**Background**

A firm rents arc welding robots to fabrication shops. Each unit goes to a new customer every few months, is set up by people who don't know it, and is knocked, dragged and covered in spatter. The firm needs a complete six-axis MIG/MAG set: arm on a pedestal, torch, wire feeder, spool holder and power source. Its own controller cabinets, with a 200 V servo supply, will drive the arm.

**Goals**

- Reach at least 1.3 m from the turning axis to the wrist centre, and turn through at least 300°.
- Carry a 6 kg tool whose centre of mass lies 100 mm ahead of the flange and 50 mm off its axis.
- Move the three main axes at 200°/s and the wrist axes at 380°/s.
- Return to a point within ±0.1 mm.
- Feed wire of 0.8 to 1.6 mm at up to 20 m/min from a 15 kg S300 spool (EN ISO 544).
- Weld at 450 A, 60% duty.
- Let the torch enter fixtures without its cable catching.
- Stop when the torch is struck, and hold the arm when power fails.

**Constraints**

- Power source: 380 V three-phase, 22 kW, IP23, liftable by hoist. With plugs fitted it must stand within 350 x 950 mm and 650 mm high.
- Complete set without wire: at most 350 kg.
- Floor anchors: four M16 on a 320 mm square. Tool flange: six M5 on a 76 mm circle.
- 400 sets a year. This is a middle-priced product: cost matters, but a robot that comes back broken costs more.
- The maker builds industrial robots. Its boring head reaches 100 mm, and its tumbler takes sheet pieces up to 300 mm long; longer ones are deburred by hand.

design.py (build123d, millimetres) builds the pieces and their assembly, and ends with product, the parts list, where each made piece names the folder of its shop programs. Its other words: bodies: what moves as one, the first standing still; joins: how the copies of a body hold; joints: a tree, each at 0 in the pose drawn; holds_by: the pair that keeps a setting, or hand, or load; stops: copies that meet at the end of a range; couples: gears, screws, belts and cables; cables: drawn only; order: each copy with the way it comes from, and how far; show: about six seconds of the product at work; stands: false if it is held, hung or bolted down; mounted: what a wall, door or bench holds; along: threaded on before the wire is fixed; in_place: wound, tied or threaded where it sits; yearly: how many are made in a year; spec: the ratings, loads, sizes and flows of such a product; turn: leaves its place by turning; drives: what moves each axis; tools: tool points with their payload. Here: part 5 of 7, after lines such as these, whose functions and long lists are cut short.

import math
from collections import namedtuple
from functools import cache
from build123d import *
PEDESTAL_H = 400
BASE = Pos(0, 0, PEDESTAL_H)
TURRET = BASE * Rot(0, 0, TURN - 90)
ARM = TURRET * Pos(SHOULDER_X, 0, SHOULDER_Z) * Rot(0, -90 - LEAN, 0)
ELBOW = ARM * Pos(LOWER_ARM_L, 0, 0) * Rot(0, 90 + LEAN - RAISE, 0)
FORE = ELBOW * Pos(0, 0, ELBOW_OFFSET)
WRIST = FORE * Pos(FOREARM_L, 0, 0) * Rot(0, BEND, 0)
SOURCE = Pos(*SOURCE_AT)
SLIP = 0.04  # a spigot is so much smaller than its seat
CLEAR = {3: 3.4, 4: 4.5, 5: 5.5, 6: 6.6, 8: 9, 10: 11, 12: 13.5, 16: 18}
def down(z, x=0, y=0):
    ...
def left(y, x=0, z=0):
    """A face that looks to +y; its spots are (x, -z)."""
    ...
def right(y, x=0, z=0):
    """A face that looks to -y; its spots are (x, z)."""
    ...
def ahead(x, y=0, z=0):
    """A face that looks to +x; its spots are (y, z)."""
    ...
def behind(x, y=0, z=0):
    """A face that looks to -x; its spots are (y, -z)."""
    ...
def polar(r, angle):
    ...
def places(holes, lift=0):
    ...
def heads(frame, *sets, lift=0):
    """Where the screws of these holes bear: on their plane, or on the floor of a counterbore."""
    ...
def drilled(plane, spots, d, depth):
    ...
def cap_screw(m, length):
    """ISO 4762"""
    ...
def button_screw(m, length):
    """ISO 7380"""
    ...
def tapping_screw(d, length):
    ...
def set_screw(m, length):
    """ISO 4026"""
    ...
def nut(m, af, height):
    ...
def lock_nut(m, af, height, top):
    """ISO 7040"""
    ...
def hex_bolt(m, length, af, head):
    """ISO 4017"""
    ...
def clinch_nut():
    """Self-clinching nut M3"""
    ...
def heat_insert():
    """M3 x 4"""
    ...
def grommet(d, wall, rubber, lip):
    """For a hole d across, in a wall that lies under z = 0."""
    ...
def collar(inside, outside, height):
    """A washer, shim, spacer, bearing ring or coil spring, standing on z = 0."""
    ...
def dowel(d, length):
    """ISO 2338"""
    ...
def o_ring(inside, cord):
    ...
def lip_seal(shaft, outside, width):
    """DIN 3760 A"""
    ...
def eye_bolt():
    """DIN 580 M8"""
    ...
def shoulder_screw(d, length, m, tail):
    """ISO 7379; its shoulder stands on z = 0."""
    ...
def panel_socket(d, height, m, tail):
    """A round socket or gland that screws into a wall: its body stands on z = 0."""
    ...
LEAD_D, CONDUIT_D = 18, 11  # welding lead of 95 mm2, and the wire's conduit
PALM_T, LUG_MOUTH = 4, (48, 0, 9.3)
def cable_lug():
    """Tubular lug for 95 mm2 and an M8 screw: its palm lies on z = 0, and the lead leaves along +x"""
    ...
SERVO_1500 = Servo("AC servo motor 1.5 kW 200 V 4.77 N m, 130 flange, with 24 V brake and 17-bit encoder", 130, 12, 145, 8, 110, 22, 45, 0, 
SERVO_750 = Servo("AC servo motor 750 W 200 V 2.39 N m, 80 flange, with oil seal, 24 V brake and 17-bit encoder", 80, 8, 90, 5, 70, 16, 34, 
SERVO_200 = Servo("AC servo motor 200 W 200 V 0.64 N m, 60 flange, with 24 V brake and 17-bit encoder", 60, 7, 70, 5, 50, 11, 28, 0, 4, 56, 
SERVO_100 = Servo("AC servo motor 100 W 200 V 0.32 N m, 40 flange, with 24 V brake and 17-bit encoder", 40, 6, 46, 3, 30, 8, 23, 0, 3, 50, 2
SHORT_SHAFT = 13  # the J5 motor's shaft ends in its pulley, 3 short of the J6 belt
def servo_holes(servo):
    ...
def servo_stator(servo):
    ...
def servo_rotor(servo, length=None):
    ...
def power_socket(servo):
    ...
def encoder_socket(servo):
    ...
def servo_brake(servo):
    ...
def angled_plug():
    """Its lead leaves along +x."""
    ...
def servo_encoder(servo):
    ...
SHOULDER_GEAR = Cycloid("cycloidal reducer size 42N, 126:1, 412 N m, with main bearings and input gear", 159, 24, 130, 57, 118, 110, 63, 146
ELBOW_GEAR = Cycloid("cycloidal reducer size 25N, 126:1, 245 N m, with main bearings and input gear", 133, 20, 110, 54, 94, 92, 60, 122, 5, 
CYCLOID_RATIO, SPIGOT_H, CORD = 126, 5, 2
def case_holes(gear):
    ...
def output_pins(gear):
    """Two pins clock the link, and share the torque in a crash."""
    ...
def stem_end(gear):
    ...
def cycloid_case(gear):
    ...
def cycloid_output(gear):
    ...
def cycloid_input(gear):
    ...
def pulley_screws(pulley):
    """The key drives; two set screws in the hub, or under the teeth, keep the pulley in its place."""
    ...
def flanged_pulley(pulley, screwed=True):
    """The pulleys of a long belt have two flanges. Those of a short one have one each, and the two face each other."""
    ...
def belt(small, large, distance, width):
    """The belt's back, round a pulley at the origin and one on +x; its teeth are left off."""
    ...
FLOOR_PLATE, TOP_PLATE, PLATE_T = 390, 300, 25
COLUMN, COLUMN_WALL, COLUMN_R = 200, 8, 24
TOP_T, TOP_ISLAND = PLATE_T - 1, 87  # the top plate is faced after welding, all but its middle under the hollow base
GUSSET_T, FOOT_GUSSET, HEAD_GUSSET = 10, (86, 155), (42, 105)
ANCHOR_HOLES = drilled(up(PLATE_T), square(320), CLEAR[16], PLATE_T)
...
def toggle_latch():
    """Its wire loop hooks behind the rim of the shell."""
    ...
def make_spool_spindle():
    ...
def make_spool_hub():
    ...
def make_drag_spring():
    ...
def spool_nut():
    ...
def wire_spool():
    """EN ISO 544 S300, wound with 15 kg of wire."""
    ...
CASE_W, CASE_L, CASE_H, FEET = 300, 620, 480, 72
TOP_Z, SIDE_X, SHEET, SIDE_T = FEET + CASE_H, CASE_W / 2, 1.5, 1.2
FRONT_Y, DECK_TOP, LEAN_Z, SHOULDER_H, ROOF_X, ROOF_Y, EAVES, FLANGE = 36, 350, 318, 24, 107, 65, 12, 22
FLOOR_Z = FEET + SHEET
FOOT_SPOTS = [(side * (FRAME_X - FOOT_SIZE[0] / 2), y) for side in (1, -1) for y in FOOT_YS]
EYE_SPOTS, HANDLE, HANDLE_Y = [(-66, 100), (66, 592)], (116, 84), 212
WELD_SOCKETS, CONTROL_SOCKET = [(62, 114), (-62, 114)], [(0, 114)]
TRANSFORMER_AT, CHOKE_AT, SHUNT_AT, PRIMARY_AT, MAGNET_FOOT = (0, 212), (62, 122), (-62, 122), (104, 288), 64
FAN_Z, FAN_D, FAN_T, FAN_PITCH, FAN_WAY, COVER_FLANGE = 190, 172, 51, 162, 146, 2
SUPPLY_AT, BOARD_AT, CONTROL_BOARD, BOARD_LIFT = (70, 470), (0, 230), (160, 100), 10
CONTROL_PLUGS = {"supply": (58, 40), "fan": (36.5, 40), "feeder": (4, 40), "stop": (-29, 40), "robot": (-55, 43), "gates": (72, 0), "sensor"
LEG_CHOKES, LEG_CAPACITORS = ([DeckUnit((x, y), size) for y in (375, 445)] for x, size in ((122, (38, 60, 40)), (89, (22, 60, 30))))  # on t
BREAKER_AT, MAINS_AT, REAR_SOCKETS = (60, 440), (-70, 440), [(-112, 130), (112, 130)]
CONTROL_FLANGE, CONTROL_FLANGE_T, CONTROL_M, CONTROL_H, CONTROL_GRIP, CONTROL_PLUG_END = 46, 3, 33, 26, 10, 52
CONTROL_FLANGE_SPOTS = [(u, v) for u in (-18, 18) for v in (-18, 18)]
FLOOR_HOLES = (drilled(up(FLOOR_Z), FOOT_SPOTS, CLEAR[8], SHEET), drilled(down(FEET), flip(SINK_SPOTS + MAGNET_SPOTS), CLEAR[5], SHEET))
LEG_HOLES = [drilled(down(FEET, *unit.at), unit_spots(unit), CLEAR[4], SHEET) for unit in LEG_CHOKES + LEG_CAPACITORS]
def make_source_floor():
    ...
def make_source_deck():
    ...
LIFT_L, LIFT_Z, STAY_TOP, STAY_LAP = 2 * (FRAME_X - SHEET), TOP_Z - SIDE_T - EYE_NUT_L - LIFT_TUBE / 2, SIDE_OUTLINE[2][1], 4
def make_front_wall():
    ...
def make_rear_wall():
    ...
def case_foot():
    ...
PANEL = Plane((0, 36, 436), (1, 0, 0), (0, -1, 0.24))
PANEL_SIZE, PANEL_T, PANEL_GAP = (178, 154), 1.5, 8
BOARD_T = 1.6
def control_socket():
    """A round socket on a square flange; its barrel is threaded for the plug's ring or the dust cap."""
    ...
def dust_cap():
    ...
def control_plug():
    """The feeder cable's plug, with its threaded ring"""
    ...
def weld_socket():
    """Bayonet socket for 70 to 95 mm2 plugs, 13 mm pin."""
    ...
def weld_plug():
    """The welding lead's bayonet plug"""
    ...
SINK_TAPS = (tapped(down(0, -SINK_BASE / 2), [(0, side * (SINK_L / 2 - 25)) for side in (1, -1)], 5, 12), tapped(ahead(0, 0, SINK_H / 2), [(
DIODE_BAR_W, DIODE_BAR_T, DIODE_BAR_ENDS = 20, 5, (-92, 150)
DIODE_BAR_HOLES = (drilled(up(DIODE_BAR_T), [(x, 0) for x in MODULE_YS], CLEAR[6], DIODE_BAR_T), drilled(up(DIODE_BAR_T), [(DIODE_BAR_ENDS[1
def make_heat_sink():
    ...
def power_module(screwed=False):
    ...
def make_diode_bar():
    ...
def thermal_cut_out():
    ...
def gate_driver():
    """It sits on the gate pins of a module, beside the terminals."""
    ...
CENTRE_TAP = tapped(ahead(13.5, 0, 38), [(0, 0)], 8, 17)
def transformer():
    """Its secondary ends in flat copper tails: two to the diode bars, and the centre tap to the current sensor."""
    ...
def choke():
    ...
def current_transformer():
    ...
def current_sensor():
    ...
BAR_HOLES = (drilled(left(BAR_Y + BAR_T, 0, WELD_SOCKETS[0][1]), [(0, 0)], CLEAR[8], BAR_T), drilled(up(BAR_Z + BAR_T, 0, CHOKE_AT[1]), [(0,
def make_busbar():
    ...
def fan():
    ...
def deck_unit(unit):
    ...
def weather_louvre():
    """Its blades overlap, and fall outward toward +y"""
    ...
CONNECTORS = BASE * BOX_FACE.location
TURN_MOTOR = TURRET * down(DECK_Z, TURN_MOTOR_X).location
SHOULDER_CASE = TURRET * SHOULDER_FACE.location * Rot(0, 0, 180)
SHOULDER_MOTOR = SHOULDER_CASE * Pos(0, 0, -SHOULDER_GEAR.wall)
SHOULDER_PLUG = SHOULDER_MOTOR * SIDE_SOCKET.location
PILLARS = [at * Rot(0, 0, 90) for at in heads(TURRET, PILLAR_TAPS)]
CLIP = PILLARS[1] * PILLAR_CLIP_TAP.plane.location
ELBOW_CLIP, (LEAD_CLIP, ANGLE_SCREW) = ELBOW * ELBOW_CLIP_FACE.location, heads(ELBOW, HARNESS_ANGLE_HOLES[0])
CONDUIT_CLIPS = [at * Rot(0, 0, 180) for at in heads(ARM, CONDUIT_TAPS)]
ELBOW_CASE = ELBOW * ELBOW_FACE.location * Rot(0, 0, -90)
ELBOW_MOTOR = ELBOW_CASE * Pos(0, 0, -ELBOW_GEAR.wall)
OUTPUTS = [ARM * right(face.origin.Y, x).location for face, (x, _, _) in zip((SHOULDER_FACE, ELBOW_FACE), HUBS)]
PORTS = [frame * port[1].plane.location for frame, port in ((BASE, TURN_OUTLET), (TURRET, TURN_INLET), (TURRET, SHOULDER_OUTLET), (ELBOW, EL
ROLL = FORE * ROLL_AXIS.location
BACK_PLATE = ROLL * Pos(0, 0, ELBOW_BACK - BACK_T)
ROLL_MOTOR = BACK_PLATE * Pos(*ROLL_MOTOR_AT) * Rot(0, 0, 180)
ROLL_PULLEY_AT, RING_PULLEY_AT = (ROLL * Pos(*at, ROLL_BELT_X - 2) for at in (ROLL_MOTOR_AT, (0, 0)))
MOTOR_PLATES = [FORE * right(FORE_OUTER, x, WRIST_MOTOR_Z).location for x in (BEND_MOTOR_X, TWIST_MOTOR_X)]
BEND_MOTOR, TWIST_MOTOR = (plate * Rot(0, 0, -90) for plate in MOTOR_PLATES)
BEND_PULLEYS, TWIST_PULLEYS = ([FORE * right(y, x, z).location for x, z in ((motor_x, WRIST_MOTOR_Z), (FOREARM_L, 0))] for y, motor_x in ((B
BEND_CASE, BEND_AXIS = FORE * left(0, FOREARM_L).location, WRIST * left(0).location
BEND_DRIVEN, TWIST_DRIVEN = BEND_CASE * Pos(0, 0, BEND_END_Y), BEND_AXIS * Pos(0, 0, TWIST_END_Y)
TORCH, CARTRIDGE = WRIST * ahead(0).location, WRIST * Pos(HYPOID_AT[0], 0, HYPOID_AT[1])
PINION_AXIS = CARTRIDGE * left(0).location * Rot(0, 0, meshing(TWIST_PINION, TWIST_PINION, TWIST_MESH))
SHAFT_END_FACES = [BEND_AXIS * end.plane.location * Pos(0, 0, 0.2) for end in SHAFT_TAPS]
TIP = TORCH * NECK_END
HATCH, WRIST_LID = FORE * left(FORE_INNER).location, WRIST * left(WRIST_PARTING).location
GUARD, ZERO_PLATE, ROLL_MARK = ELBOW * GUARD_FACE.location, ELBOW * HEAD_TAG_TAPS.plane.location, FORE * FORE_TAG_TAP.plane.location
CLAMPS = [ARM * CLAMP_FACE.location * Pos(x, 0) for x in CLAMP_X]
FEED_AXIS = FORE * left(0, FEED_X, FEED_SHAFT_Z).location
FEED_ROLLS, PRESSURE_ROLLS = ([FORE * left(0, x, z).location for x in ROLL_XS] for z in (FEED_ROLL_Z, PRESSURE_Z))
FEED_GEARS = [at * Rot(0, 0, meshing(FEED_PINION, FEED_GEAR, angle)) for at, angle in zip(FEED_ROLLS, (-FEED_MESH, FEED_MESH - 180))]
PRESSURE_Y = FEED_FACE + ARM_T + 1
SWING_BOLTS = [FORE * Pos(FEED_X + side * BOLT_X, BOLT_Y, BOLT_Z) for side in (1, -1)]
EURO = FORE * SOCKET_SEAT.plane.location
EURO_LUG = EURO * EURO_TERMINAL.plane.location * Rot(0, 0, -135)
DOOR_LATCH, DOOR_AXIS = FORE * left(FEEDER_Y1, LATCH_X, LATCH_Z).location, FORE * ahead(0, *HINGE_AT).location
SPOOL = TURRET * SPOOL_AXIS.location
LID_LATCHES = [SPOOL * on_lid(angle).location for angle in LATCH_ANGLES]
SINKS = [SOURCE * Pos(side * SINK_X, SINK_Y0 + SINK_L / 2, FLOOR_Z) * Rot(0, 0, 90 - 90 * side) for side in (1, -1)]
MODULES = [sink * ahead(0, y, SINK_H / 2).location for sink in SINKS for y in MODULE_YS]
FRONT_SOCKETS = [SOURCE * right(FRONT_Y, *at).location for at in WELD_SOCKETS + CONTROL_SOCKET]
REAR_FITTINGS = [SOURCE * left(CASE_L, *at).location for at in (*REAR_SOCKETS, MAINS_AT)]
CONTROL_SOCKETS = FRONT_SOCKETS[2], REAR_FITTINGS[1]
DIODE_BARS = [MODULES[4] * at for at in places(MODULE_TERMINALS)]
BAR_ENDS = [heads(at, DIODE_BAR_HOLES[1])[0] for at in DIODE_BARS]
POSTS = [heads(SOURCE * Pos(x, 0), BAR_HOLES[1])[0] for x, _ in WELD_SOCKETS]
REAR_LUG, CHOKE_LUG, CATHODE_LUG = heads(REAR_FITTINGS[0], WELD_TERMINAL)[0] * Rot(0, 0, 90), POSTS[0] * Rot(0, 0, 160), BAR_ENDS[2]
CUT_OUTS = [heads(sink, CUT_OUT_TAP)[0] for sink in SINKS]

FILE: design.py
LIFT_BEAMS = [SOURCE * Pos(0, y, LIFT_Z) * Rot(0, 0, 180 * k) for k, (_, y) in enumerate(EYE_SPOTS)]
FAN, BREAKER = (SOURCE * left(CASE_L - SHEET, *at).location for at in ((0, FAN_Z), BREAKER_AT))
FASCIA = SOURCE * PANEL.location
DISPLAY, CONTROL = FASCIA * Pos(0, 0, PANEL_T - PANEL_GAP), SOURCE * Pos(*BOARD_AT, DECK_TOP - SHEET + BOARD_LIFT + BOARD_T)  # the boards' upper faces
THIN_NUT = 5


def belt_place(a, b):
    """From the middle of pulley a, with x toward pulley b."""
    return Plane(a.position, b.position - a.position, a.z_axis.direction).location * Pos(0, 0, 1)


def belt_between(small, large, a, b, width):
    return belt(small, large, (b.position - a.position).length, width)


# ---------------------------------------------------------------- materials, finishes and bought units
S235, C45, DC01, GALVANISED, GEAR_STEEL, IRON = "mild steel S235", "steel C45", "steel DC01", "galvanised steel DX51D", "case-hardening steel 16MnCr5", "cast iron"
A356, ALLOY, SHEET_ALLOY, BRASS, ABS_V0, PP_V0 = "aluminium A356", "aluminium 6061-T6", "aluminium 5052-H32", "brass C360", "ABS V0", "PP V0"
GREY, BLACK, RED, SLATE, UNIT = "#b5b2ad paint", "#1b1e24 paint", "#e0202a paint", "#5f6a7a paint", "#14161b paint"
GREY_PLASTIC, RED_PLASTIC, DARK_PLASTIC, BLACK_PLASTIC, SPOOL_PLASTIC = "#b5b2ad plastic", "#e0202a plastic", "#3a404b plastic", "#16181c plastic", "#2a3140 plastic"
BRIGHT, BLACKENED, NICKEL, RUBBER, EARTH = "steel", "blackened steel", "chrome", "black rubber", "#7bb02a rubber"
TURN_REDUCER = "hollow cycloidal reducer size 50C, 32.5:1, 490 N m, with main bearings and seals"
ROLL_REDUCER = "strain wave reducer of the large-bore series, size 32, bore 55, 50:1, 60 N m, with crossed roller bearing, output seal and a gap seal at the input"
BEND_REDUCER = "flat hollow strain wave reducer size 17, 50:1, 16 N m, with crossed roller bearing and seals"
HYPOID_SET = "high-ratio hypoid reducer set 50:1, 30 N m, lapped: hollow wheel of 84 with a ground hub of 50, offset 18, keyed pinion in a bearing cartridge"
TWIST_BEARING = "sealed thin-section four-point ball bearing 70 x 90 x 10"
FEED_MOTOR = "worm gear motor for wire feeders 24 V 5 A 80 W, 530 rpm, with insulated keyed shaft and optical encoder"
DOOR_HINGE, SLIDE_LATCH = f"continuous hinge 240 long with a stop at {DOOR_OPEN} degrees", "snap-in slide latch 22 x 48, sprung"
DRIVE_ENDS = ((1, "front"), (2, "rear"))
WAYS = {"+x": (1, 0, 0), "-x": (-1, 0, 0), "+y": (0, 1, 0), "-y": (0, -1, 0), "+z": (0, 0, 1), "-z": (0, 0, -1)}
COUNT = {
    "Foot gusset": 4, "Head gusset": 4, "Floor anchor": 4, "Base screw": 4, "Eye bolt": 5, "Tube screw": 3, "Connector plate screw": 4, "Base gland": 2, "Connector nut": 3,
    "Battery screw": 2, "Neck screw": 8, "Centre gear screw": 6, "Turret screw": 8, "Stator 750 W": 2, "Rotor 750 W": 2, "Brake 750 W": 2, "Encoder 750 W": 2, "Turn motor screw": 4,
    "Shoulder case screw": 12, "Shoulder motor screw": 4, "Input gear screw": 2, "Turret cover screw": 3, "Pillar stud": 2, "Hood pillar": 2, "Hood washer": 2, "Hood screw": 2,
    "Shoulder hub screw": 12, "Elbow hub screw": 8, "Hub O-ring": 2, "Sealing washer": 2, "Grease plug": 2, "Harness clamp": 2, "Clamp screw": 4, "Elbow case screw": 12,
    "Elbow motor screw": 4, "Elbow cap screw": 3, "Guard screw": 3, "Zero plate screw": 2, "Roll case screw": 8, "Ring set screw": 2, "Back plate screw": 4, "Roll motor washer": 4,
    "Roll motor screw": 4, "Roll set screw": 2, "Roll shaft screw": 8, "Root screw": 4, "Hole plug": 2, "Hatch screw": 4, "Motor plate": 2, "Stator 100 W": 2, "Brake 100 W": 2,
    "Encoder 100 W": 2, "Bend motor screw": 4, "Twist motor screw": 4, "Motor plate screw": 4, "Small pulley": 2, "Bend motor set screw": 2, "Twist motor set screw": 2,
    "Bend set screw": 2, "Belt cover screw": 5, "Bend case screw": 8, "Wrist screw": 5, "Bearing cap screw": 8, "Flange screw": 6, "Wrist lid screw": 4, "Mount screw": 6,
    "Sensor screw": 4, "Feeder screw": 4, "Feeder bracket": 2, "Bracket screw": 2, "Feeder gland": 2, "Feeder gland nut": 2, "Case nut": 3, "Door nut": 3, "Case leaf screw": 3,
    "Door leaf screw": 3, "Feed motor screw": 3, "Feed plate screw": 4, "Feed roll": 2, "Roll axle": 2, "Arm pivot": 2, "Bearing shim": 2, "Pressure roll inner ring": 2,
    "Pressure roll outer ring": 2, "Pressure axle": 2, "Pressure spring": 2, "Pressure knob": 2, "Valve screw": 2, "Spool beam": 2, "Beam screw": 2, "Tray washer": 2, "Tray screw": 2,
    "Stand screw": 2, "Stand nut": 2, "Shell screw": 2, "Shell washer": 2, "Shell nut": 2, "Toggle latch": 4, "Lid insert": 8, "Toggle latch screw": 8, "Case foot": 4, "Foot screw": 4,
    "Heat sink": 2, "IGBT module": 2, "Diode module": 3, "Gate driver": 2, "Right module screw": 12, "Left module screw": 12, "Floor screw": 12, "Weld socket": 3, "Control socket": 2,
    "Control socket screw": 8, "Front nut": 2, "Rear nut": 2, "Busbar": 2, "Socket terminal screw": 4, "Post terminal screw": 2, "Fan screw": 2, "Breaker screw": 2, "Capacitor": 4, "Capacitor nut": 4,
    "Supply screw": 4, "Transformer screw": 2, "Fuse block screw": 2, "Deck grommet": 2, "Control standoff": 4, "Control board screw": 4, "Front screw": 10, "Display standoff": 5,
    "Display board screw": 5, "LED display": 2, "Panel key": 15, "Right panel screw": 7, "Left panel screw": 7, "Lifting beam": 2, "Earth tab": 3, "Eye nut": 2, "Right roof screw": 3,
    "Left roof screw": 3, "Base pin": 2, "Port plug": 4, "Motor socket screw": 4, "Shoulder pin": 2, "Elbow pin": 2, "Hub washer": 20, "Clamp lining": 2, "Shaft key": 2, "Twist pinion": 2,
    "Shaft washer": 2, "Shaft screw": 2, "Cartridge screw": 3, "Neck foot screw": 4, "Axle washer": 2, "Feed gear": 2, "Roll needle bearing": 2, "Drive pin": 2, "Roll washer": 2,
    "Stop pin": 3, "Pivot washer": 2, "Bolt spacer": 2, "Swing bolt": 2, "Bolt pivot": 2, "Thrust washer": 2, "Outlet screw": 2, "Outlet washer": 2, "Outlet nut": 2, "Deck unit screw": 8,
    "Forearm screw": 3, "Corner screw": 2, "Stop block screw": 2, "Harness clip": 2, "Conduit clip": 2, "Clip screw": 4, "Harness angle screw": 2, "Euro socket screw": 2, "Cable lug": 4,
    "Diode bar": 3, "Diode bar screw": 9, "Tail screw": 4, "Tail nut": 3, "Thermal cut-out": 2, "Commutating choke": 2, "Blocking capacitor": 2, "Floor unit screw": 8, "Eye nut screw": 2,
    "Brow screw": 2, "Retainer washer": 2, "Retainer screw": 2,
}


def made(folder, material, finish, **more):
    return {"folder": folder, "material": material, "finish": finish, **more}


def bought(name, finish, grams, tapped_holes=None, **more):
    return {"bought": name, "finish": finish, "grams": grams, **({"threads": tapped_holes} if tapped_holes else {}), **more}


def stock(name, finish=None):
    return {"bought": name, **({"finish": finish} if finish else {})}


def of(*names):
    """All copies of these pieces; a name that ends in its number stands for itself."""
    return [copy for name in names for copy in ([name] if name.rpartition("-")[2].isdigit() else [f"{name}-{k + 1}" for k in range(COUNT.get(name, 1))])]


def point(frame, *at):
    return [round(v, 4) for v in (frame * Pos(*at or (0, 0, 0))).position]


def heading(frame, way):
    return [round(v, 6) for v in (frame * Pos(*WAYS.get(way, way))).position - frame.position]


def hinge(name, on, moves, frame, **more):
    return {"name": name, "type": "hinge", "on": on, "moves": moves, "at": point(frame), "axis": heading(frame, "+z"), **more}


def couple(follows, drive, ratio, follower, driver, **more):
    return {"follows": follows, "drive": drive, **({"ratio": ratio} if ratio else {}), "between": of(follower, driver), **more}


def drive(joint, watts, n, rated, peak, speed, **more):
    return {"joint": joint, "by": motor(watts, n)[:2], "rated": rated, "peak": peak, "speed": speed, "brake": True, **more}


def joined(how, host, *names):
    return [[copy, of(host)[0], how] for copy in of(*names)]


def first(*names):
    return {"put": [copy for name in names for copy in ([name] if name[0] == "@" else of(name))]}


def put(frame, way, travel, *names):
    return {**first(*names), "from": heading(frame, way), "travel": travel}


def led(frame, moves, *names):
    """Put in by several straight moves, given from its place outward."""
    return {**first(*names), "path": [heading(frame, move) for move in moves]}


def sideways(y, z, *names):
    return led(SOURCE, [(0, y, z), (2 * CASE_W, 0, 0)], *names)


def singly(name, frames, travel):
    return [put(frame, "+z", travel, copy) for copy, frame in zip(of(name), frames)]


def set_screws(name, frame, pulley):
    """The steps that put a pulley's two set screws in."""
    return singly(name, heads(frame, *pulley_screws(pulley)), 20)


def aside(name, *steps):
    return {"group": name, "steps": list(steps)}


def motor(watts, n=1):
    rotor = f"Rotor {watts} W-{n}" if watts > 100 else ("Short rotor 100 W-1", "Rotor 100 W-1")[n - 1]
    return [f"Stator {watts} W-{n}", rotor, f"Brake {watts} W-{n}", f"Encoder {watts} W-{n}"]


def reducer(joint, last="reducer input"):
    return [f"{joint} reducer case", f"{joint} reducer output", f"{joint} {last}"]


def cable(d, *legs, finish=RUBBER):
    """Each leg is a body, a frame, and points in that frame; the cable runs smoothly through them all."""
    stops = [(body, Vector(point(frame, *at))) for body, frame, *points in legs for at in points]
    chords = [b - a for (_, a), (_, b) in zip(stops, stops[1:])]
    ways = [chords[0], *(a / a.length ** 2 + b / b.length ** 2 for a, b in zip(chords, chords[1:])), chords[-1]]
    return {"d": d, "finish": finish, "through": [[body, [round(v, 2) for v in at], [round(v, 4) for v in way.normalized()]] for (body, at), way in zip(stops, ways)]}


def sleeved(lead, finish, *sleeves):
    """A cable and its sleeves; each sleeve is a diameter, and the first and last of the cable's points that it covers."""
    return [lead, *({"d": d, "finish": finish, "through": lead["through"][start:end + 1]} for d, start, end in sleeves)]


def power_plug(body, frame, servo):
    return body, frame, power_socket(servo) - (0, 0, 4), power_socket(servo)


def encoder_plug(body, frame, servo):
    return body, frame, encoder_socket(servo) + (0, 3, 0), encoder_socket(servo)


def lug_mouth(body, frame, way=1):
    """The end of a lead in its lug; way -1 where the lead starts there."""
    return body, frame, *[Vector(LUG_MOUTH) + (6, 0, 0), LUG_MOUTH][::way]


def inside_source(d, *points, finish=RUBBER):
    return cable(d, ("frame", SOURCE, *points), finish=finish)


def board_lead(d, plug, *points):
    x, y = CONTROL_PLUGS[plug]
    return cable(d, ("frame", CONTROL, (x, y, 9), (x, y, 16)), ("frame", SOURCE, *points), finish="grey rubber")


if __name__ == "__main__":
    assembly = Compound(children=[
        Pos(0, 0, 0) * make_floor_plate(),  # Floor plate-1
        Pos(0, 0, PLATE_T) * make_column(),  # Column-1
        Pos(0, 0, PEDESTAL_H - TOP_T) * make_top_plate(),  # Top plate-1
        *[Rot(0, 0, 90 * k) * Pos(COLUMN / 2, GUSSET_T / 2, PLATE_T) * Rot(90, 0, 0) * make_foot_gusset() for k in range(4)],  # Foot gusset
        *[Rot(0, 0, 90 * k) * Pos(COLUMN / 2, -GUSSET_T / 2, PEDESTAL_H - TOP_T) * Rot(-90, 0, 0) * make_head_gusset() for k in range(4)],  # Head gusset
        *[at * floor_anchor() for at in places(ANCHOR_HOLES)],  # Floor anchor
        *[at * dowel(10, 24) for at in heads(Pos(0, 0, PEDESTAL_H - TOP_T), BASE_PINS, lift=-BASE_PINS.depth)],  # Base pin
        BASE * make_base(),  # Base-1
        *[at * cap_screw(16, 55) for at in heads(BASE, FOOT_HOLES)],  # Base screw
        heads(BASE, BASE_EYE_HOLE)[0] * eye_bolt(),  # Eye bolt-1
        BASE * make_cable_tube(),  # Cable tube-1
        heads(BASE, TUBE_RING_SEAT, lift=TUBE_RING_SEAT.depth / 2)[0] * o_ring(54, CORD),  # Tube O-ring-1
        *[at * Pos(0, 0, -1.5) * set_screw(8, 8) for at in PORTS],  # Port plug
        *[at * cap_screw(4, 12) for at in heads(BASE, TUBE_HOLES)],  # Tube screw
        CONNECTORS * make_connector_plate(),  # Connector plate-1
        *[at * button_screw(5, 10) for at in heads(CONNECTORS, CONNECTOR_SCREWS)],  # Connector plate screw
        CONNECTORS * MOTOR_SOCKET_TAPS.plane.location * motor_socket(),  # Motor socket-1
        *[at * button_screw(4, 8) for at in heads(CONNECTORS, MOTOR_SOCKET_TAPS, lift=MOTOR_SOCKET_T)],  # Motor socket screw
        heads(CONNECTORS, ENCODER_SOCKET)[0] * panel_socket(34, 20, 25, 10),  # Encoder socket-1
        *[at * panel_socket(32, 26, 25, 10) for at in heads(CONNECTORS, WELD_GLANDS)],  # Base gland
        *[at * nut(25, 30, THIN_NUT) for at in heads(CONNECTORS, ENCODER_SOCKET, WELD_GLANDS, lift=-CONNECTOR_T - THIN_NUT)],  # Connector nut
        CONNECTORS * battery_pack(),  # Encoder battery-1
        *[at * button_screw(4, 8) for at in heads(CONNECTORS, BATTERY_SCREWS)],  # Battery screw
        heads(BASE, BASE_FRONT_TAP)[0] * button_screw(5, 8),  # Base front screw-1
        heads(CONNECTORS, BASE_EARTH)[0] * button_screw(5, 12),  # Base earth screw-1
        heads(CONNECTORS, BASE_EARTH, lift=-CONNECTOR_T)[0] * Rot(180, 0, 0) * nut(5, 8, 4.7),  # Base earth nut-1
        BASE * turn_case(),  # Turn reducer case-1
        TURRET * turn_output(),  # Turn reducer output-1
        TURRET * turn_input(),  # Turn reducer input-1
        BASE * Pos(0, 0, BASE_H - 2.25) * o_ring(NECK_SPIGOT - 3, CORD),  # Turn O-ring-1
        BASE * Pos(0, BLOCK_Y, BASE_H) * make_stop_block(),  # Stop block-1
        heads(BASE, BLOCK_PIN_SEAT, lift=-BLOCK_PIN_SEAT.depth)[0] * dowel(12, 28),  # Stop block pin-1
        *[at * cap_screw(10, 35) for at in heads(BASE, BLOCK_TAPS, lift=BLOCK_FOOT)],  # Stop block screw
        TURRET * Pos(*polar(STOP_R, STOP_ANGLE), STOP_PIN_Z) * make_turn_stop(),  # Turn stop-1
        heads(TURRET, TURN_PIN_HOLE, lift=-TURN_PIN_HOLE.depth)[0] * dowel(8, 20),  # Turret pin-1
        *[at * cap_screw(8, 65) for at in heads(BASE, NECK_HOLES[1])],  # Neck screw
        TURRET * Pos(0, 0, WHEEL_Z) * make_centre_gear(),  # Centre gear-1
        *[at * cap_screw(5, 20) for at in heads(TURRET * Pos(0, 0, WHEEL_Z), WHEEL_HOLES)],  # Centre gear screw
        TURRET * make_turret(),  # Turret-1
        TURRET * TUBE_SEAL_SEAT.plane.location * Pos(0, 0, -8) * lip_seal(55, 72, 8),  # Turn seal-1
        *[at * cap_screw(8, 50) for at in heads(TURRET, TURN_SINKS)],  # Turret screw
        TURN_MOTOR * servo_stator(SERVO_750),  # Stator 750 W-1
        TURN_MOTOR * servo_rotor(SERVO_750),  # Rotor 750 W-1
        TURN_MOTOR * servo_brake(SERVO_750),  # Brake 750 W-1
        TURN_MOTOR * servo_encoder(SERVO_750),  # Encoder 750 W-1
        TURN_MOTOR * Pos(0, 0, SERVO_750.collar) * make_turn_pinion(),  # Turn pinion-1
        TURN_MOTOR * Pos(0, 0, SERVO_750.collar + PINION_T) * collar(5.3, 20, 1.5),  # Pinion washer-1
        TURN_MOTOR * Pos(0, 0, SERVO_750.collar + PINION_T + 1.5) * button_screw(5, 16),  # Pinion screw-1
        *[at * cap_screw(5, 16) for at in heads(TURN_MOTOR, servo_holes(SERVO_750))],  # Turn motor screw
        SHOULDER_CASE * Pos(0, 0, -SPIGOT_H - 7) * lip_seal(35, 52, 7),  # Shoulder seal-1
        SHOULDER_CASE * cycloid_case(SHOULDER_GEAR),  # Shoulder reducer case-1
        OUTPUTS[0] * cycloid_output(SHOULDER_GEAR),  # Shoulder reducer output-1
        SHOULDER_CASE * cycloid_input(SHOULDER_GEAR),  # Shoulder input gear-1
        SHOULDER_CASE * Pos(0, 0, -2.25) * o_ring(SHOULDER_GEAR.spigot - 3, CORD),  # Shoulder O-ring-1
        *[at * cap_screw(6, 35) for at in heads(SHOULDER_CASE, case_holes(SHOULDER_GEAR))],  # Shoulder case screw
        SHOULDER_MOTOR * servo_stator(SERVO_1500),  # Stator 1500 W-1
        SHOULDER_MOTOR * servo_rotor(SERVO_1500),  # Rotor 1500 W-1
        SHOULDER_MOTOR * servo_brake(SERVO_1500),  # Brake 1500 W-1
        SHOULDER_MOTOR * servo_encoder(SERVO_1500),  # Encoder 1500 W-1
        SHOULDER_PLUG * angled_plug(),  # Shoulder plug-1
        *[at * cap_screw(8, 25) for at in heads(SHOULDER_MOTOR, servo_holes(SERVO_1500))],  # Shoulder motor screw
        SHOULDER_CASE * Pos(0, 0, stem_end(SHOULDER_GEAR)) * cap_screw(5, 30),  # Input gear screw-1
        TURRET * make_turret_cover(),  # Turret cover-1
        *[at * button_screw(4, 12) for at in heads(TURRET, *COVER_HOLES)],  # Turret cover screw
        *[at * threaded_rod(6, 20) for at in heads(TURRET, PILLAR_TAPS, lift=13)],  # Pillar stud
        *[at * make_hood_pillar() for at in PILLARS],  # Hood pillar
        *[at * harness_clip() for at in (CLIP, ELBOW_CLIP)],  # Harness clip
        *[at * harness_clip(CONDUIT_D, CONDUIT_TAB) for at in CONDUIT_CLIPS],  # Conduit clip
        *[at * Pos(0, 0, 2) * button_screw(6, 12) for at in (CLIP, ELBOW_CLIP, *CONDUIT_CLIPS)],  # Clip screw
        TURRET * make_turret_hood(),  # Turret hood-1
        *[at * collar(6.4, 18, 1.6) for at in heads(TURRET, HOOD_HOLES)],  # Hood washer
        *[at * button_screw(6, 16) for at in heads(TURRET, HOOD_HOLES, lift=1.6)],  # Hood screw
        heads(TURRET, TURRET_EYE_HOLE)[0] * Rot(0, 0, 90) * eye_bolt(),  # Eye bolt-2
        ARM * make_lower_arm(),  # Lower arm-1
        *[at * dowel(8, 20) for at in heads(OUTPUTS[0], output_pins(SHOULDER_GEAR), lift=-10)],  # Shoulder pin
        *[at * dowel(8, 20) for at in heads(OUTPUTS[1], output_pins(ELBOW_GEAR), lift=-10)],  # Elbow pin
        *[at * collar(8.4, 16, HUB_WASHER_T) for at in heads(ARM, *HUB_SINKS)],  # Hub washer
        *[at * cap_screw(8, 35) for at in heads(ARM, HUB_SINKS[0], lift=HUB_WASHER_T)],  # Shoulder hub screw
        *[at * cap_screw(8, 35) for at in heads(ARM, HUB_SINKS[1], lift=HUB_WASHER_T)],  # Elbow hub screw
        *[ARM * groove.plane.location * Pos(0, 0, -groove.depth / 2) * o_ring(26, CORD) for groove in HUB_RING_SEATS],  # Hub O-ring
        *[ARM * right(HUB_FLOOR, x).location * collar(8.2, 14, 1) for x, _, _ in HUBS],  # Sealing washer
        *[ARM * right(HUB_FLOOR - 1, x).location * button_screw(8, 12) for x, _, _ in HUBS],  # Grease plug
        *[at * make_harness_clamp() for at in CLAMPS],  # Harness clamp
        *[at * clamp_lining() for at in CLAMPS],  # Clamp lining
        *[at * button_screw(5, 10) for at in heads(ARM, CLAMP_TAPS, lift=CLAMP_T)],  # Clamp screw
        ELBOW * make_elbow_housing(),  # Elbow housing-1
        ELBOW_CASE * Pos(0, 0, -SPIGOT_H - 7) * lip_seal(28, 42, 7),  # Elbow seal-1
        ELBOW_CASE * cycloid_case(ELBOW_GEAR),  # Elbow reducer case-1
        OUTPUTS[1] * cycloid_output(ELBOW_GEAR),  # Elbow reducer output-1
        ELBOW_CASE * cycloid_input(ELBOW_GEAR),  # Elbow input gear-1
        ELBOW_CASE * Pos(0, 0, -2.25) * o_ring(ELBOW_GEAR.spigot - 3, CORD),  # Elbow O-ring-1
        *[at * cap_screw(5, 30) for at in heads(ELBOW_CASE, case_holes(ELBOW_GEAR))],  # Elbow case screw
        ELBOW_MOTOR * servo_stator(SERVO_750),  # Stator 750 W-2
        ELBOW_MOTOR * servo_rotor(SERVO_750),  # Rotor 750 W-2
        ELBOW_MOTOR * servo_brake(SERVO_750),  # Brake 750 W-2
        ELBOW_MOTOR * servo_encoder(SERVO_750),  # Encoder 750 W-2
        *[at * cap_screw(5, 16) for at in heads(ELBOW_MOTOR, servo_holes(SERVO_750))],  # Elbow motor screw
        ELBOW_CASE * Pos(0, 0, stem_end(ELBOW_GEAR)) * cap_screw(5, 30),  # Input gear screw-2
        ELBOW * make_elbow_cap(),  # Elbow cap-1
        *[at * button_screw(4, 10) for at in heads(ELBOW, *CAP_HOLES)],  # Elbow cap screw
        heads(ELBOW, HARNESS_INLET, lift=HARNESS_INLET.depth)[0] * harness_bush(),  # Harness bush-1
        ELBOW * make_harness_angle(),  # Harness angle-1
        LEAD_CLIP * harness_clip(LEAD_D, LEAD_TAB),  # Lead clip-1
        *[at * button_screw(6, 16) for at in (LEAD_CLIP * Pos(0, 0, 2), ANGLE_SCREW)],  # Harness angle screw
        ELBOW_CLIP * down(-HARNESS_ANGLE_T).location * nut(6, 10, 5.2),  # Clip nut-1
        GUARD * make_cable_guard(),  # Cable guard-1
        *[at * button_screw(4, 8) for at in heads(GUARD, GUARD_HOLES)],  # Guard screw

        ZERO_PLATE * make_zero_plate(),  # Zero plate-1
        *[at * button_screw(4, 8) for at in heads(ZERO_PLATE, TAG_HOLES)],  # Zero plate screw
        heads(ELBOW, HEAD_PLUG_HOLE)[0] * collar(8.4, 24, 2),  # Plug washer-1
        heads(ELBOW, HEAD_PLUG_HOLE, lift=2)[0] * button_screw(8, 10),  # Head plug-1
        heads(ELBOW, ELBOW_EYE_HOLE)[0] * Rot(0, 0, 90) * eye_bolt(),  # Eye bolt-3
        ROLL * roll_case(),  # Roll reducer case-1
        ROLL * roll_output(),  # Roll reducer output-1
        ROLL * roll_input(),  # Roll reducer input-1
        *[at * cap_screw(5, 40) for at in heads(ROLL, ROLL_HOLES)],  # Roll case screw
        RING_PULLEY_AT * make_ring_pulley(),  # Ring pulley-1
        *[at * set_screw(4, 8) for at in heads(RING_PULLEY_AT, *RING_SCREWS, lift=-1 - SLIP / 2)],  # Ring set screw
        belt_place(ROLL_PULLEY_AT, RING_PULLEY_AT) * belt_between(ROLL_PULLEY, RING_PULLEY, ROLL_PULLEY_AT, RING_PULLEY_AT, ROLL_BELT_W),  # Roll belt-1
        BACK_PLATE * make_back_plate(),  # Back plate-1
        *[at * cap_screw(5, 16) for at in heads(FORE, drilled(behind(ELBOW_BACK - BACK_T), BACK_SPOTS, CLEAR[5], BACK_T))],  # Back plate screw
        ROLL_MOTOR * servo_stator(SERVO_200),  # Stator 200 W-1
        ROLL_MOTOR * Rot(0, 0, 180) * servo_rotor(SERVO_200),  # Rotor 200 W-1
        ROLL_MOTOR * servo_brake(SERVO_200),  # Brake 200 W-1
        ROLL_MOTOR * servo_encoder(SERVO_200),  # Encoder 200 W-1
        *[at * collar(4.3, 9, 0.8) for at in heads(ROLL_MOTOR, servo_holes(SERVO_200))],  # Roll motor washer
        *[at * cap_screw(4, 12) for at in heads(ROLL_MOTOR, servo_holes(SERVO_200), lift=0.8)],  # Roll motor screw
        heads(BACK_PLATE, BACK_WAYS[2])[0] * grommet(BACK_WAYS[2].d, BACK_T, 1.5, 1.5),  # Motor lead grommet-1
        ROLL_PULLEY_AT * flanged_pulley(ROLL_PULLEY),  # Roll pulley-1
        *[at * set_screw(4, 8) for at in heads(ROLL_PULLEY_AT, *pulley_screws(ROLL_PULLEY))],  # Roll set screw
        ROLL * make_roll_shaft(),  # Roll shaft-1
        *[at * cap_screw(5, 16) for at in heads(ROLL, ROLL_SHAFT_HOLES[1])],  # Roll shaft screw
        heads(ROLL, ROOT_PIN_HOLE, lift=-ROOT_PIN_HOLE.depth)[0] * dowel(5, 16),  # Root pin-1
        FORE * make_forearm(),  # Forearm-1
        *[FORE * ahead(FORE_X + ROOT_T if y > 0 else EAR_SEAT_X, y, z).location * cap_screw(6, 20) for y, z in ROOT_SPOTS],  # Root screw
        *[at * hole_plug() for at in heads(FORE, CORE_VENTS, lift=-1)],  # Hole plug
        HATCH * make_forearm_hatch(),  # Forearm hatch-1
        *[at * button_screw(4, 8) for at in heads(HATCH, HATCH_HOLES)],  # Hatch screw
        *[at * button_screw(4, 6) for at in heads(FORE, BELLY_TAPS)],  # Forearm screw
        ROLL_MARK * make_roll_mark(),  # Roll mark-1
        ROLL_MARK * Pos(0, 0, TAG_T) * button_screw(4, 8),  # Roll mark screw-1
        *[at * make_motor_plate() for at in MOTOR_PLATES],  # Motor plate
        BEND_MOTOR * servo_stator(SERVO_100),  # Stator 100 W-1
        MOTOR_PLATES[0] * servo_rotor(SERVO_100, SHORT_SHAFT),  # Short rotor 100 W-1
        BEND_MOTOR * servo_brake(SERVO_100),  # Brake 100 W-1
        BEND_MOTOR * servo_encoder(SERVO_100),  # Encoder 100 W-1
        TWIST_MOTOR * servo_stator(SERVO_100),  # Stator 100 W-2
        MOTOR_PLATES[1] * servo_rotor(SERVO_100),  # Rotor 100 W-1
        TWIST_MOTOR * servo_brake(SERVO_100),  # Brake 100 W-2
        TWIST_MOTOR * servo_encoder(SERVO_100),  # Encoder 100 W-2
        *[at * button_screw(3, 8) for at in heads(BEND_MOTOR, MOTOR_PLATE_HOLES)],  # Bend motor screw
        *[at * button_screw(3, 8) for at in heads(TWIST_MOTOR, MOTOR_PLATE_HOLES)],  # Twist motor screw
        *[at * button_screw(4, 10) for at in heads(FORE, MOTOR_PLATE_TAPS, lift=MOTOR_PLATE_T)],  # Motor plate screw
        BEND_PULLEYS[0] * flanged_pulley(SMALL_PULLEY),  # Small pulley-1
        *[at * set_screw(3, 4) for at in heads(BEND_PULLEYS[0], *pulley_screws(SMALL_PULLEY))],  # Bend motor set screw
        TWIST_PULLEYS[0] * flanged_pulley(SMALL_PULLEY),  # Small pulley-2
        *[at * set_screw(3, 4) for at in heads(TWIST_PULLEYS[0], *pulley_screws(SMALL_PULLEY))],  # Twist motor set screw
        TWIST_DRIVEN * flanged_pulley(TWIST_PULLEY, False),  # Twist pulley-1
        BEND_DRIVEN * flanged_pulley(BEND_PULLEY),  # Bend pulley-1
        *[at * set_screw(3, 4) for at in heads(BEND_DRIVEN, *pulley_screws(BEND_PULLEY))],  # Bend set screw
        belt_place(*BEND_PULLEYS) * belt_between(SMALL_PULLEY, BEND_PULLEY, *BEND_PULLEYS, WRIST_BELT_W),  # Bend belt-1
        belt_place(*TWIST_PULLEYS) * belt_between(SMALL_PULLEY, SMALL_PULLEY, *TWIST_PULLEYS, WRIST_BELT_W),  # Twist belt-1
        FORE * make_belt_cover(),  # Belt cover-1
        *[at * button_screw(4, 10) for at in heads(FORE, BELT_COVER_HOLES)],  # Belt cover screw
        BEND_CASE * bend_case(),  # Bend reducer case-1
        BEND_AXIS * bend_output(),  # Bend reducer output-1
        BEND_CASE * bend_input(),  # Bend reducer input-1
        BEND_DRIVEN * collar(*NEEDLE),  # Shaft needle bearing-1
        heads(WRIST, WRIST_PIN_HOLE, lift=-WRIST_PIN_HOLE.depth)[0] * dowel(4, 10),  # Wrist pin-1
        *[at * cap_screw(3, 14) for at in heads(BEND_CASE, BEND_HOLES)],  # Bend case screw
        WRIST * make_wrist_housing(),  # Wrist housing-1
        *[at * cap_screw(4, 30) for at in heads(WRIST, WRIST_HOLES)],  # Wrist screw
        BEND_AXIS * make_twist_shaft(),  # Twist shaft-1
        *[BEND_AXIS * Pos(0, 0, z) * parallel_key() for z in KEY_ZS],  # Shaft key
        *[at * make_twist_pinion() for at in (BEND_AXIS, PINION_AXIS)],  # Twist pinion
        BEND_AXIS * Pos(0, 0, SPUR_Y + SPUR_W) * collar(8.1, 10.5, SPUR_FLOOR - SPUR_Y - SPUR_W),  # Shaft spacer-1
        BEND_AXIS * Pos(0, 0, SPUR_FLOOR) * collar(SHAFT_BEARING[0], 10.6, SHAFT_BEARING[2]),  # Shaft bearing inner ring-1
        BEND_AXIS * Pos(0, 0, SPUR_FLOOR) * collar(11, *SHAFT_BEARING[1:]),  # Shaft bearing outer ring-1
        *[at * collar(3.2, 9, 0.8) for at in heads(WRIST, RETAINER_TAPS)],  # Retainer washer
        *[at * button_screw(3, 6) for at in heads(WRIST, RETAINER_TAPS, lift=0.8)],  # Retainer screw
        *[at * collar(3.2, 11, 0.8) for at in SHAFT_END_FACES],  # Shaft washer
        *[at * Pos(0, 0, 0.8) * button_screw(3, 6) for at in SHAFT_END_FACES],  # Shaft screw
        CARTRIDGE * pinion_cartridge(),  # Pinion cartridge-1
        PINION_AXIS * hypoid_pinion(),  # Hypoid pinion-1
        *[at * button_screw(3, 8) for at in heads(WRIST, CARTRIDGE_TAPS, lift=CARTRIDGE_T)],  # Cartridge screw
        CARTRIDGE * left(BEND_OUT_Y + 0.1).location * sealing_disc(),  # Sealing disc-1
        TORCH * hypoid_wheel(),  # Hypoid wheel-1
        TORCH * Pos(0, 0, WHEEL_BACK) * collar(BEARING_ID + 0.1, 75, WHEEL_SHIM_T),  # Wheel shim-1
        TORCH * make_cable_liner(),  # Cable liner-1
        TORCH * Pos(0, 0, TWIST_FLOOR - TWIST_SEAL[2]) * twist_seal(),  # Twist seal-1
        TORCH * Pos(0, 0, RING_FRONT - BEARING_W) * collar(80.1, BEARING_OD, BEARING_W),  # Twist bearing outer ring-1
        TORCH * Pos(0, 0, RING_FRONT - BEARING_W) * collar(BEARING_ID, 79.9, BEARING_W),  # Twist bearing inner ring-1
        TORCH * make_bearing_cap(),  # Bearing cap-1
        *[at * cap_screw(3, 12) for at in heads(TORCH, BEARING_CAP_HOLES)],  # Bearing cap screw
        TORCH * make_tool_flange(),  # Tool flange-1
        *[at * cap_screw(4, 25) for at in heads(TORCH, FLANGE_HOLES[1])],  # Flange screw
        heads(TORCH, TOOL_PIN_HOLE, lift=-TOOL_PIN_HOLE.depth)[0] * dowel(4, 10),  # Flange pin-1
        WRIST_LID * make_wrist_lid(),  # Wrist lid-1
        *[at * button_screw(3, 8) for at in heads(WRIST_LID, WRIST_LID_HOLES)],  # Wrist lid screw
        TORCH * make_torch_mount(),  # Torch mount-1
        *[at * cap_screw(5, 16) for at in heads(TORCH, MOUNT_HOLES[1])],  # Mount screw
        TORCH * shock_sensor(),  # Shock sensor-1
        *[at * cap_screw(4, 40) for at in heads(TORCH, SENSOR_HOLES[1])],  # Sensor screw
        TORCH * Pos(0, 0, OUTLET_Z - GAS_GROOVE / 2) * o_ring(12, 1.5),  # Gas O-ring-1
        heads(TORCH, NECK_PIN_SEAT, lift=-NECK_PIN_SEAT.depth)[0] * dowel(3, 12),  # Neck pin-1
        TORCH * make_neck_foot(),  # Neck foot-1
        *[at * cap_screw(3, 16) for at in heads(TORCH, NECK_FOOT_HOLES[0])],  # Neck foot screw
        TORCH * make_torch_neck(),  # Torch neck-1
        TORCH * neck_sleeve(),  # Neck sleeve-1
        TORCH * make_neck_cap(),  # Neck cap-1
        TORCH * NECK_CAP_TAP.plane.location * Pos(0, 0, 2) * cap_screw(6, 12),  # Neck cap screw-1
        TIP * make_tip_holder(),  # Tip holder-1
        TIP * nozzle_insulator(),  # Insulator-1
        TIP * TIP_TAP.plane.location * contact_tip(),  # Contact tip-1
        TIP * make_gas_nozzle(),  # Gas nozzle-1
        FORE * make_feeder_case(),  # Feeder case-1
        *[at * cap_screw(5, 16) for at in heads(FORE, FEEDER_HOLES)],  # Feeder screw
        *[FORE * Pos(0, y) * make_feeder_bracket() for y, _ in BRACKET_TAPS.spots],  # Feeder bracket
        *[heads(FORE * Pos(0, y), BRACKET_HOLE)[0] * cap_screw(5, 10) for y, _ in BRACKET_TAPS.spots],  # Bracket screw
        heads(BACK_PLATE, BACK_WAYS[1])[0] * grommet(BACK_WAYS[1].d, BACK_T + CASE_T, 1.5, 1.5),  # Feeder grommet-1
        *[at * panel_socket(26, 22, 20, 10) for at in heads(FORE, FEEDER_GLANDS)],  # Feeder gland
        *[at * nut(20, 25, THIN_NUT) for at in heads(FORE, FEEDER_GLANDS, lift=-CASE_T - THIN_NUT)],  # Feeder gland nut
        heads(FORE, LEAD_GLAND)[0] * panel_socket(32, 26, 25, 10),  # Lead gland-1
        heads(FORE, LEAD_GLAND, lift=-CASE_T - THIN_NUT)[0] * nut(25, 30, THIN_NUT),  # Lead gland nut-1
        FORE * hinge_leaf(False),  # Case leaf-1
        FORE * hinge_leaf(True),  # Door leaf-1
        *[at * Rot(180, 0, 0) * clinch_nut() for at in heads(FORE, CASE_HINGE_HOLES, lift=-CASE_T)],  # Case nut
        *[at * Rot(180, 0, 0) * clinch_nut() for at in heads(FORE, DOOR_HINGE_HOLES, lift=-DOOR_T)],  # Door nut
        *[at * button_screw(3, 5) for at in heads(FORE, CASE_HINGE_HOLES, lift=1.5)],  # Case leaf screw
        *[at * button_screw(3, 5) for at in heads(FORE, DOOR_HINGE_HOLES, lift=1.5)],  # Door leaf screw
        FORE * make_feeder_door(),  # Feeder door-1
        DOOR_LATCH * latch_body(),  # Latch body-1
        DOOR_LATCH * latch_bolt(),  # Latch bolt-1
        FORE * feed_motor(),  # Feed motor-1
        FEED_AXIS * feed_shaft(),  # Feed shaft-1
        *[at * button_screw(5, 10) for at in heads(FORE, CASE_MOTOR_HOLES)],  # Feed motor screw
        FORE * make_feed_plate(),  # Feed plate-1
        *[at * cap_screw(5, 16) for at in heads(FORE, FEED_PLATE_HOLES[1])],  # Feed plate screw
        FEED_AXIS * make_feed_pinion(),  # Feed pinion-1
        FEED_AXIS * Pos(0, 0, -5) * collar(3.2, 11, 0.8),  # Feed pinion washer-1
        FEED_AXIS * Pos(0, 0, -4.2) * button_screw(3, 6),  # Feed pinion screw-1
        *[at * collar(8.1, 20, AXLE_WASHER_T) for at in heads(FORE, AXLE_TAPS)],  # Axle washer
        *[at * make_feed_gear() for at in FEED_GEARS],  # Feed gear
        *[at * Pos(0, 0, GEAR_Y[0] + 1.3) * collar(*NEEDLE_BEARING) for at in FEED_GEARS],  # Roll needle bearing
        *[heads(at, DRIVE_PIN_HOLE, lift=-3.9)[0] * dowel(3, 5) for at in FEED_GEARS],  # Drive pin
        *[at * feed_roll() for at in FEED_GEARS],  # Feed roll
        *[at * collar(10.1, 26, 2) for at in heads(FORE, AXLE_TAPS, lift=AXLE_WASHER_T + AXLE_L - 2)],  # Roll washer
        *[at * shoulder_screw(10, AXLE_L, 8, 11) for at in heads(FORE, AXLE_TAPS, lift=AXLE_WASHER_T)],  # Roll axle
        FORE * Pos(FEED_X, 0) * centre_guide(),  # Centre guide-1
        *[at * dowel(REST_PIN, 20) for at in heads(FORE, REST_PIN_HOLES, lift=-REST_PIN_HOLES.depth)],  # Stop pin
        FORE * Pos(FEED_X, 0) * make_front_pressure_arm(),  # Front pressure arm-1
        FORE * Pos(FEED_X, 0) * make_rear_pressure_arm(),  # Rear pressure arm-1
        *[at * spring_washer() for at in heads(FORE, PIVOT_TAPS, lift=ARM_T)],  # Pivot washer
        *[at * shoulder_screw(8, 8, 6, 9) for at in heads(FORE, PIVOT_TAPS)],  # Arm pivot
        *[at * Pos(0, 0, PRESSURE_Y - 1) * collar(10.05, 16, 1) for at in PRESSURE_ROLLS],  # Bearing shim
        *[at * Pos(0, 0, PRESSURE_Y) * collar(10, 16.4, 9) for at in PRESSURE_ROLLS],  # Pressure roll inner ring
        PRESSURE_ROLLS[0] * Pos(0, 0, PRESSURE_Y) * collar(17, 2 * ROLL_R, 9),  # Pressure roll outer ring-1
        PRESSURE_ROLLS[1] * Pos(0, 0, PRESSURE_Y) * collar(17, 2 * ROLL_R, 9),  # Pressure roll outer ring-2
        *[at * Pos(0, 0, PRESSURE_Y - 1) * shoulder_screw(10, 10, 6, 6) for at in PRESSURE_ROLLS],  # Pressure axle
        *[at * collar(6.1, 10, 5) for at in heads(FORE, BOLT_TAPS)],  # Bolt spacer
        *[at * swing_bolt() for at in SWING_BOLTS],  # Swing bolt
        *[at * shoulder_screw(6, 12, 5, 9) for at in heads(FORE, BOLT_TAPS)],  # Bolt pivot
        *[at * Pos(0, 0, ARM_NOSE_Z[1] - BOLT_Z) * collar(5.3, 15, THRUST_T) for at in SWING_BOLTS],  # Thrust washer
        *[at * Pos(0, 0, ARM_NOSE_Z[1] + THRUST_T - BOLT_Z) * make_pressure_spring() for at in SWING_BOLTS],  # Pressure spring
        *[at * Pos(0, 0, KNOB_Z - BOLT_Z) * make_pressure_knob() for at in SWING_BOLTS],  # Pressure knob
        FORE * ahead(FEED_X - POST_OUT - 8).location * make_inlet_guide(),  # Inlet guide-1
        EURO * euro_socket(),  # Euro socket-1
        *[at * cap_screw(5, 16) for at in heads(EURO, EURO_HOLES)],  # Euro socket screw
        *[at * cable_lug() for at in (EURO_LUG, REAR_LUG, CHOKE_LUG, CATHODE_LUG)],  # Cable lug
        EURO * euro_plug(),  # Euro plug-1
        FORE * gas_valve(),  # Gas valve-1
        *[at * button_screw(4, 8) for at in heads(FORE, CASE_VALVE_HOLES)],  # Valve screw
        *[TURRET * Pos(x, BEAM_Y0, LEDGE_Z - BEAM / 2) * make_spool_beam() for x in BEAM_X],  # Spool beam
        *[at * cap_screw(8, 30) for at in heads(TURRET, LEDGE_SINKS)],  # Beam screw
        TURRET * make_spool_tray(),  # Spool tray-1
        *[at * collar(8.4, 16, 1.6) for at in heads(TURRET, TRAY_HOLES)],  # Tray washer
        *[at * cap_screw(8, 20) for at in heads(TURRET, TRAY_HOLES, lift=1.6)],  # Tray screw
        TURRET * make_spool_stand(),  # Spool stand-1
        *[at * cap_screw(6, 20) for at in heads(TURRET, STAND_HOLES[0])],  # Stand screw
        *[at * Rot(180, 0, 0) * lock_nut(6, 10, 5.2, 7) for at in heads(TURRET, TRAY_BOLTS, lift=-TRAY_T)],  # Stand nut
        SPOOL * make_spool_shell(),  # Spool shell-1
        *[at * button_screw(5, 16) for at in heads(TURRET, STAND_HOLES[2])],  # Shell screw
        *[at * collar(5.3, 10, 1) for at in heads(SPOOL, SHELL_BOLTS)],  # Shell washer
        *[at * lock_nut(5, 8, 4.7, 6.2) for at in heads(SPOOL, SHELL_BOLTS, lift=1)],  # Shell nut
        SPOOL * make_outlet_angle(),  # Outlet angle-1
        *[at * button_screw(5, 16) for at in heads(SPOOL, OUTLET_FOOT_HOLES)],  # Outlet screw
        *[at * collar(5.3, 10, 1) for at in heads(SPOOL, OUTLET_BOLTS)],  # Outlet washer
        *[at * lock_nut(5, 8, 4.7, 6.2) for at in heads(SPOOL, OUTLET_BOLTS, lift=1)],  # Outlet nut
        heads(SPOOL, CONDUIT_HOLE)[0] * panel_socket(26, 22, 20, 10),  # Conduit gland-1
        heads(SPOOL, CONDUIT_HOLE, lift=-ANGLE_T - THIN_NUT)[0] * nut(20, 25, THIN_NUT),  # Conduit nut-1
        SPOOL * make_spool_spindle(),  # Spool spindle-1
        heads(TURRET, STAND_HOLES[1])[0] * cap_screw(12, 25),  # Spindle screw-1
        SPOOL * make_spool_hub(),  # Spool hub-1
        heads(SPOOL, HUB_PIN_HOLE, lift=-HUB_PIN_HOLE.depth)[0] * dowel(8, 24),  # Hub pin-1
        SPOOL * Pos(0, 0, DRAG_Y) * collar(20.2, 28, DRAG_WASHER_T),  # Drag washer-1
        SPOOL * Pos(0, 0, DRAG_Y + DRAG_WASHER_T) * make_drag_spring(),  # Drag spring-1
        SPOOL * Pos(0, 0, HUB_END) * threaded_rod(8, 40),  # Drag stud-1
        SPOOL * Pos(0, 0, DRAG_CAP_Y) * collar(8.4, 30, 1.5),  # Drag cap-1
        SPOOL * Pos(0, 0, DRAG_CAP_Y + 1.5) * lock_nut(8, 13, 6.8, 9.2),  # Drag nut-1
        SPOOL * wire_spool(),  # Wire spool-1
        SPOOL * spool_nut(),  # Spool nut-1
        SPOOL * make_spool_lid(),  # Spool lid-1
        *[at * toggle_latch() for at in LID_LATCHES],  # Toggle latch
        *[at * heat_insert() for at in heads(SPOOL, *LID_LATCH_HOLES)],  # Lid insert
        *[at * button_screw(3, 5) for at in heads(SPOOL, *LID_LATCH_HOLES, lift=1.5)],  # Toggle latch screw
        SOURCE * make_source_floor(),  # Source floor-1
        SOURCE * make_source_deck(),  # Source deck-1
        SOURCE * make_front_wall(),  # Front wall-1
        SOURCE * make_rear_wall(),  # Rear wall-1
        *[SOURCE * Pos(x, y) * case_foot() for x, y in FOOT_SPOTS],  # Case foot
        *[at * cap_screw(8, 16) for at in heads(SOURCE, FLOOR_HOLES[0])],  # Foot screw
        *[at * make_heat_sink() for at in SINKS],  # Heat sink
        MODULES[2] * power_module(),  # Rectifier-1
        MODULES[1] * power_module(),  # IGBT module-1
        MODULES[0] * power_module(),  # IGBT module-2
        *[at * power_module(True) for at in MODULES[3:]],  # Diode module
        *[at * make_diode_bar() for at in DIODE_BARS],  # Diode bar
        *[at * cap_screw(6, 14) for bar in DIODE_BARS for at in heads(bar, DIODE_BAR_HOLES[0])],  # Diode bar screw
        *[at * Pos(0, 0, PALM_T) * hex_bolt(8, 20, 13, 5.3) for at in BAR_ENDS],  # Tail screw
        heads(SOURCE * Pos(*SHUNT_AT, FLOOR_Z), CENTRE_TAP, lift=DIODE_BAR_T)[0] * hex_bolt(8, 20, 13, 5.3),  # Tail screw-4
        *[at * down(-DIODE_BAR_T).location * nut(8, 13, 6.8) for at in BAR_ENDS],  # Tail nut
        *[at * thermal_cut_out() for at in CUT_OUTS],  # Thermal cut-out

        *[SOURCE * Pos(*unit.at, FLOOR_Z) * deck_unit(unit) for unit in LEG_CHOKES],  # Commutating choke
        *[SOURCE * Pos(*unit.at, FLOOR_Z) * deck_unit(unit) for unit in LEG_CAPACITORS],  # Blocking capacitor
        *[at * button_screw(4, 8) for at in heads(SOURCE, *LEG_HOLES)],  # Floor unit screw
        *[at * gate_driver() for at in (MODULES[1], MODULES[0] * Rot(0, 0, 180))],  # Gate driver
        *[at * cap_screw(6, 14) for at in heads(SINKS[0], SINK_TAPS[1], lift=6)],  # Right module screw
        *[at * cap_screw(6, 14) for at in heads(SINKS[1], SINK_TAPS[1], lift=6)],  # Left module screw
        SOURCE * Pos(*TRANSFORMER_AT, FLOOR_Z) * transformer(),  # Transformer-1
        SOURCE * Pos(*CHOKE_AT, FLOOR_Z) * choke(),  # Choke-1
        SOURCE * Pos(*SHUNT_AT, FLOOR_Z) * current_sensor(),  # Current sensor-1
        SOURCE * Pos(*PRIMARY_AT, FLOOR_Z) * current_transformer(),  # Current transformer-1
        *[at * button_screw(5, 10) for at in heads(SOURCE, FLOOR_HOLES[1])],  # Floor screw
        FRONT_SOCKETS[0] * weld_socket(),  # Weld socket-1
        FRONT_SOCKETS[1] * weld_socket(),  # Weld socket-2
        REAR_FITTINGS[0] * weld_socket(),  # Weld socket-3
        REAR_FITTINGS[0] * weld_plug(),  # Weld plug-1
        *[at * control_socket() for at in CONTROL_SOCKETS],  # Control socket
        *[at * Pos(*spot, CONTROL_FLANGE_T) * tapping_screw(4.2, 9.5) for at in CONTROL_SOCKETS for spot in CONTROL_FLANGE_SPOTS],  # Control socket screw
        CONTROL_SOCKETS[0] * dust_cap(),  # Dust cap-1
        CONTROL_SOCKETS[1] * control_plug(),  # Feeder plug-1
        REAR_FITTINGS[2] * panel_socket(32, 26, 25, 10),  # Mains gland-1
        *[at * Pos(0, 0, -SHEET - THIN_NUT) * nut(25, 30, THIN_NUT) for at in FRONT_SOCKETS[:2]],  # Front nut
        *[at * Pos(0, 0, -SHEET - THIN_NUT) * nut(25, 30, THIN_NUT) for at in REAR_FITTINGS[::2]],  # Rear nut
        *[SOURCE * Pos(x, 0) * make_busbar() for x, _ in WELD_SOCKETS],  # Busbar
        *[heads(SOURCE * Pos(x, 0), BAR_HOLES[0])[0] * hex_bolt(8, 12, 13, 5.3) for x, _ in WELD_SOCKETS],  # Socket terminal screw
        *[at * Pos(0, 0, PALM_T) * hex_bolt(8, 12, 13, 5.3) for at in (REAR_LUG, EURO_LUG)],  # Socket terminal screw
        *[at * cap_screw(8, 20) for at in (POSTS[0] * Pos(0, 0, PALM_T), POSTS[1])],  # Post terminal screw
        FAN * fan(),  # Fan-1
        FAN * Pos(0, 0, SHEET) * weather_louvre(),  # Weather louvre-1
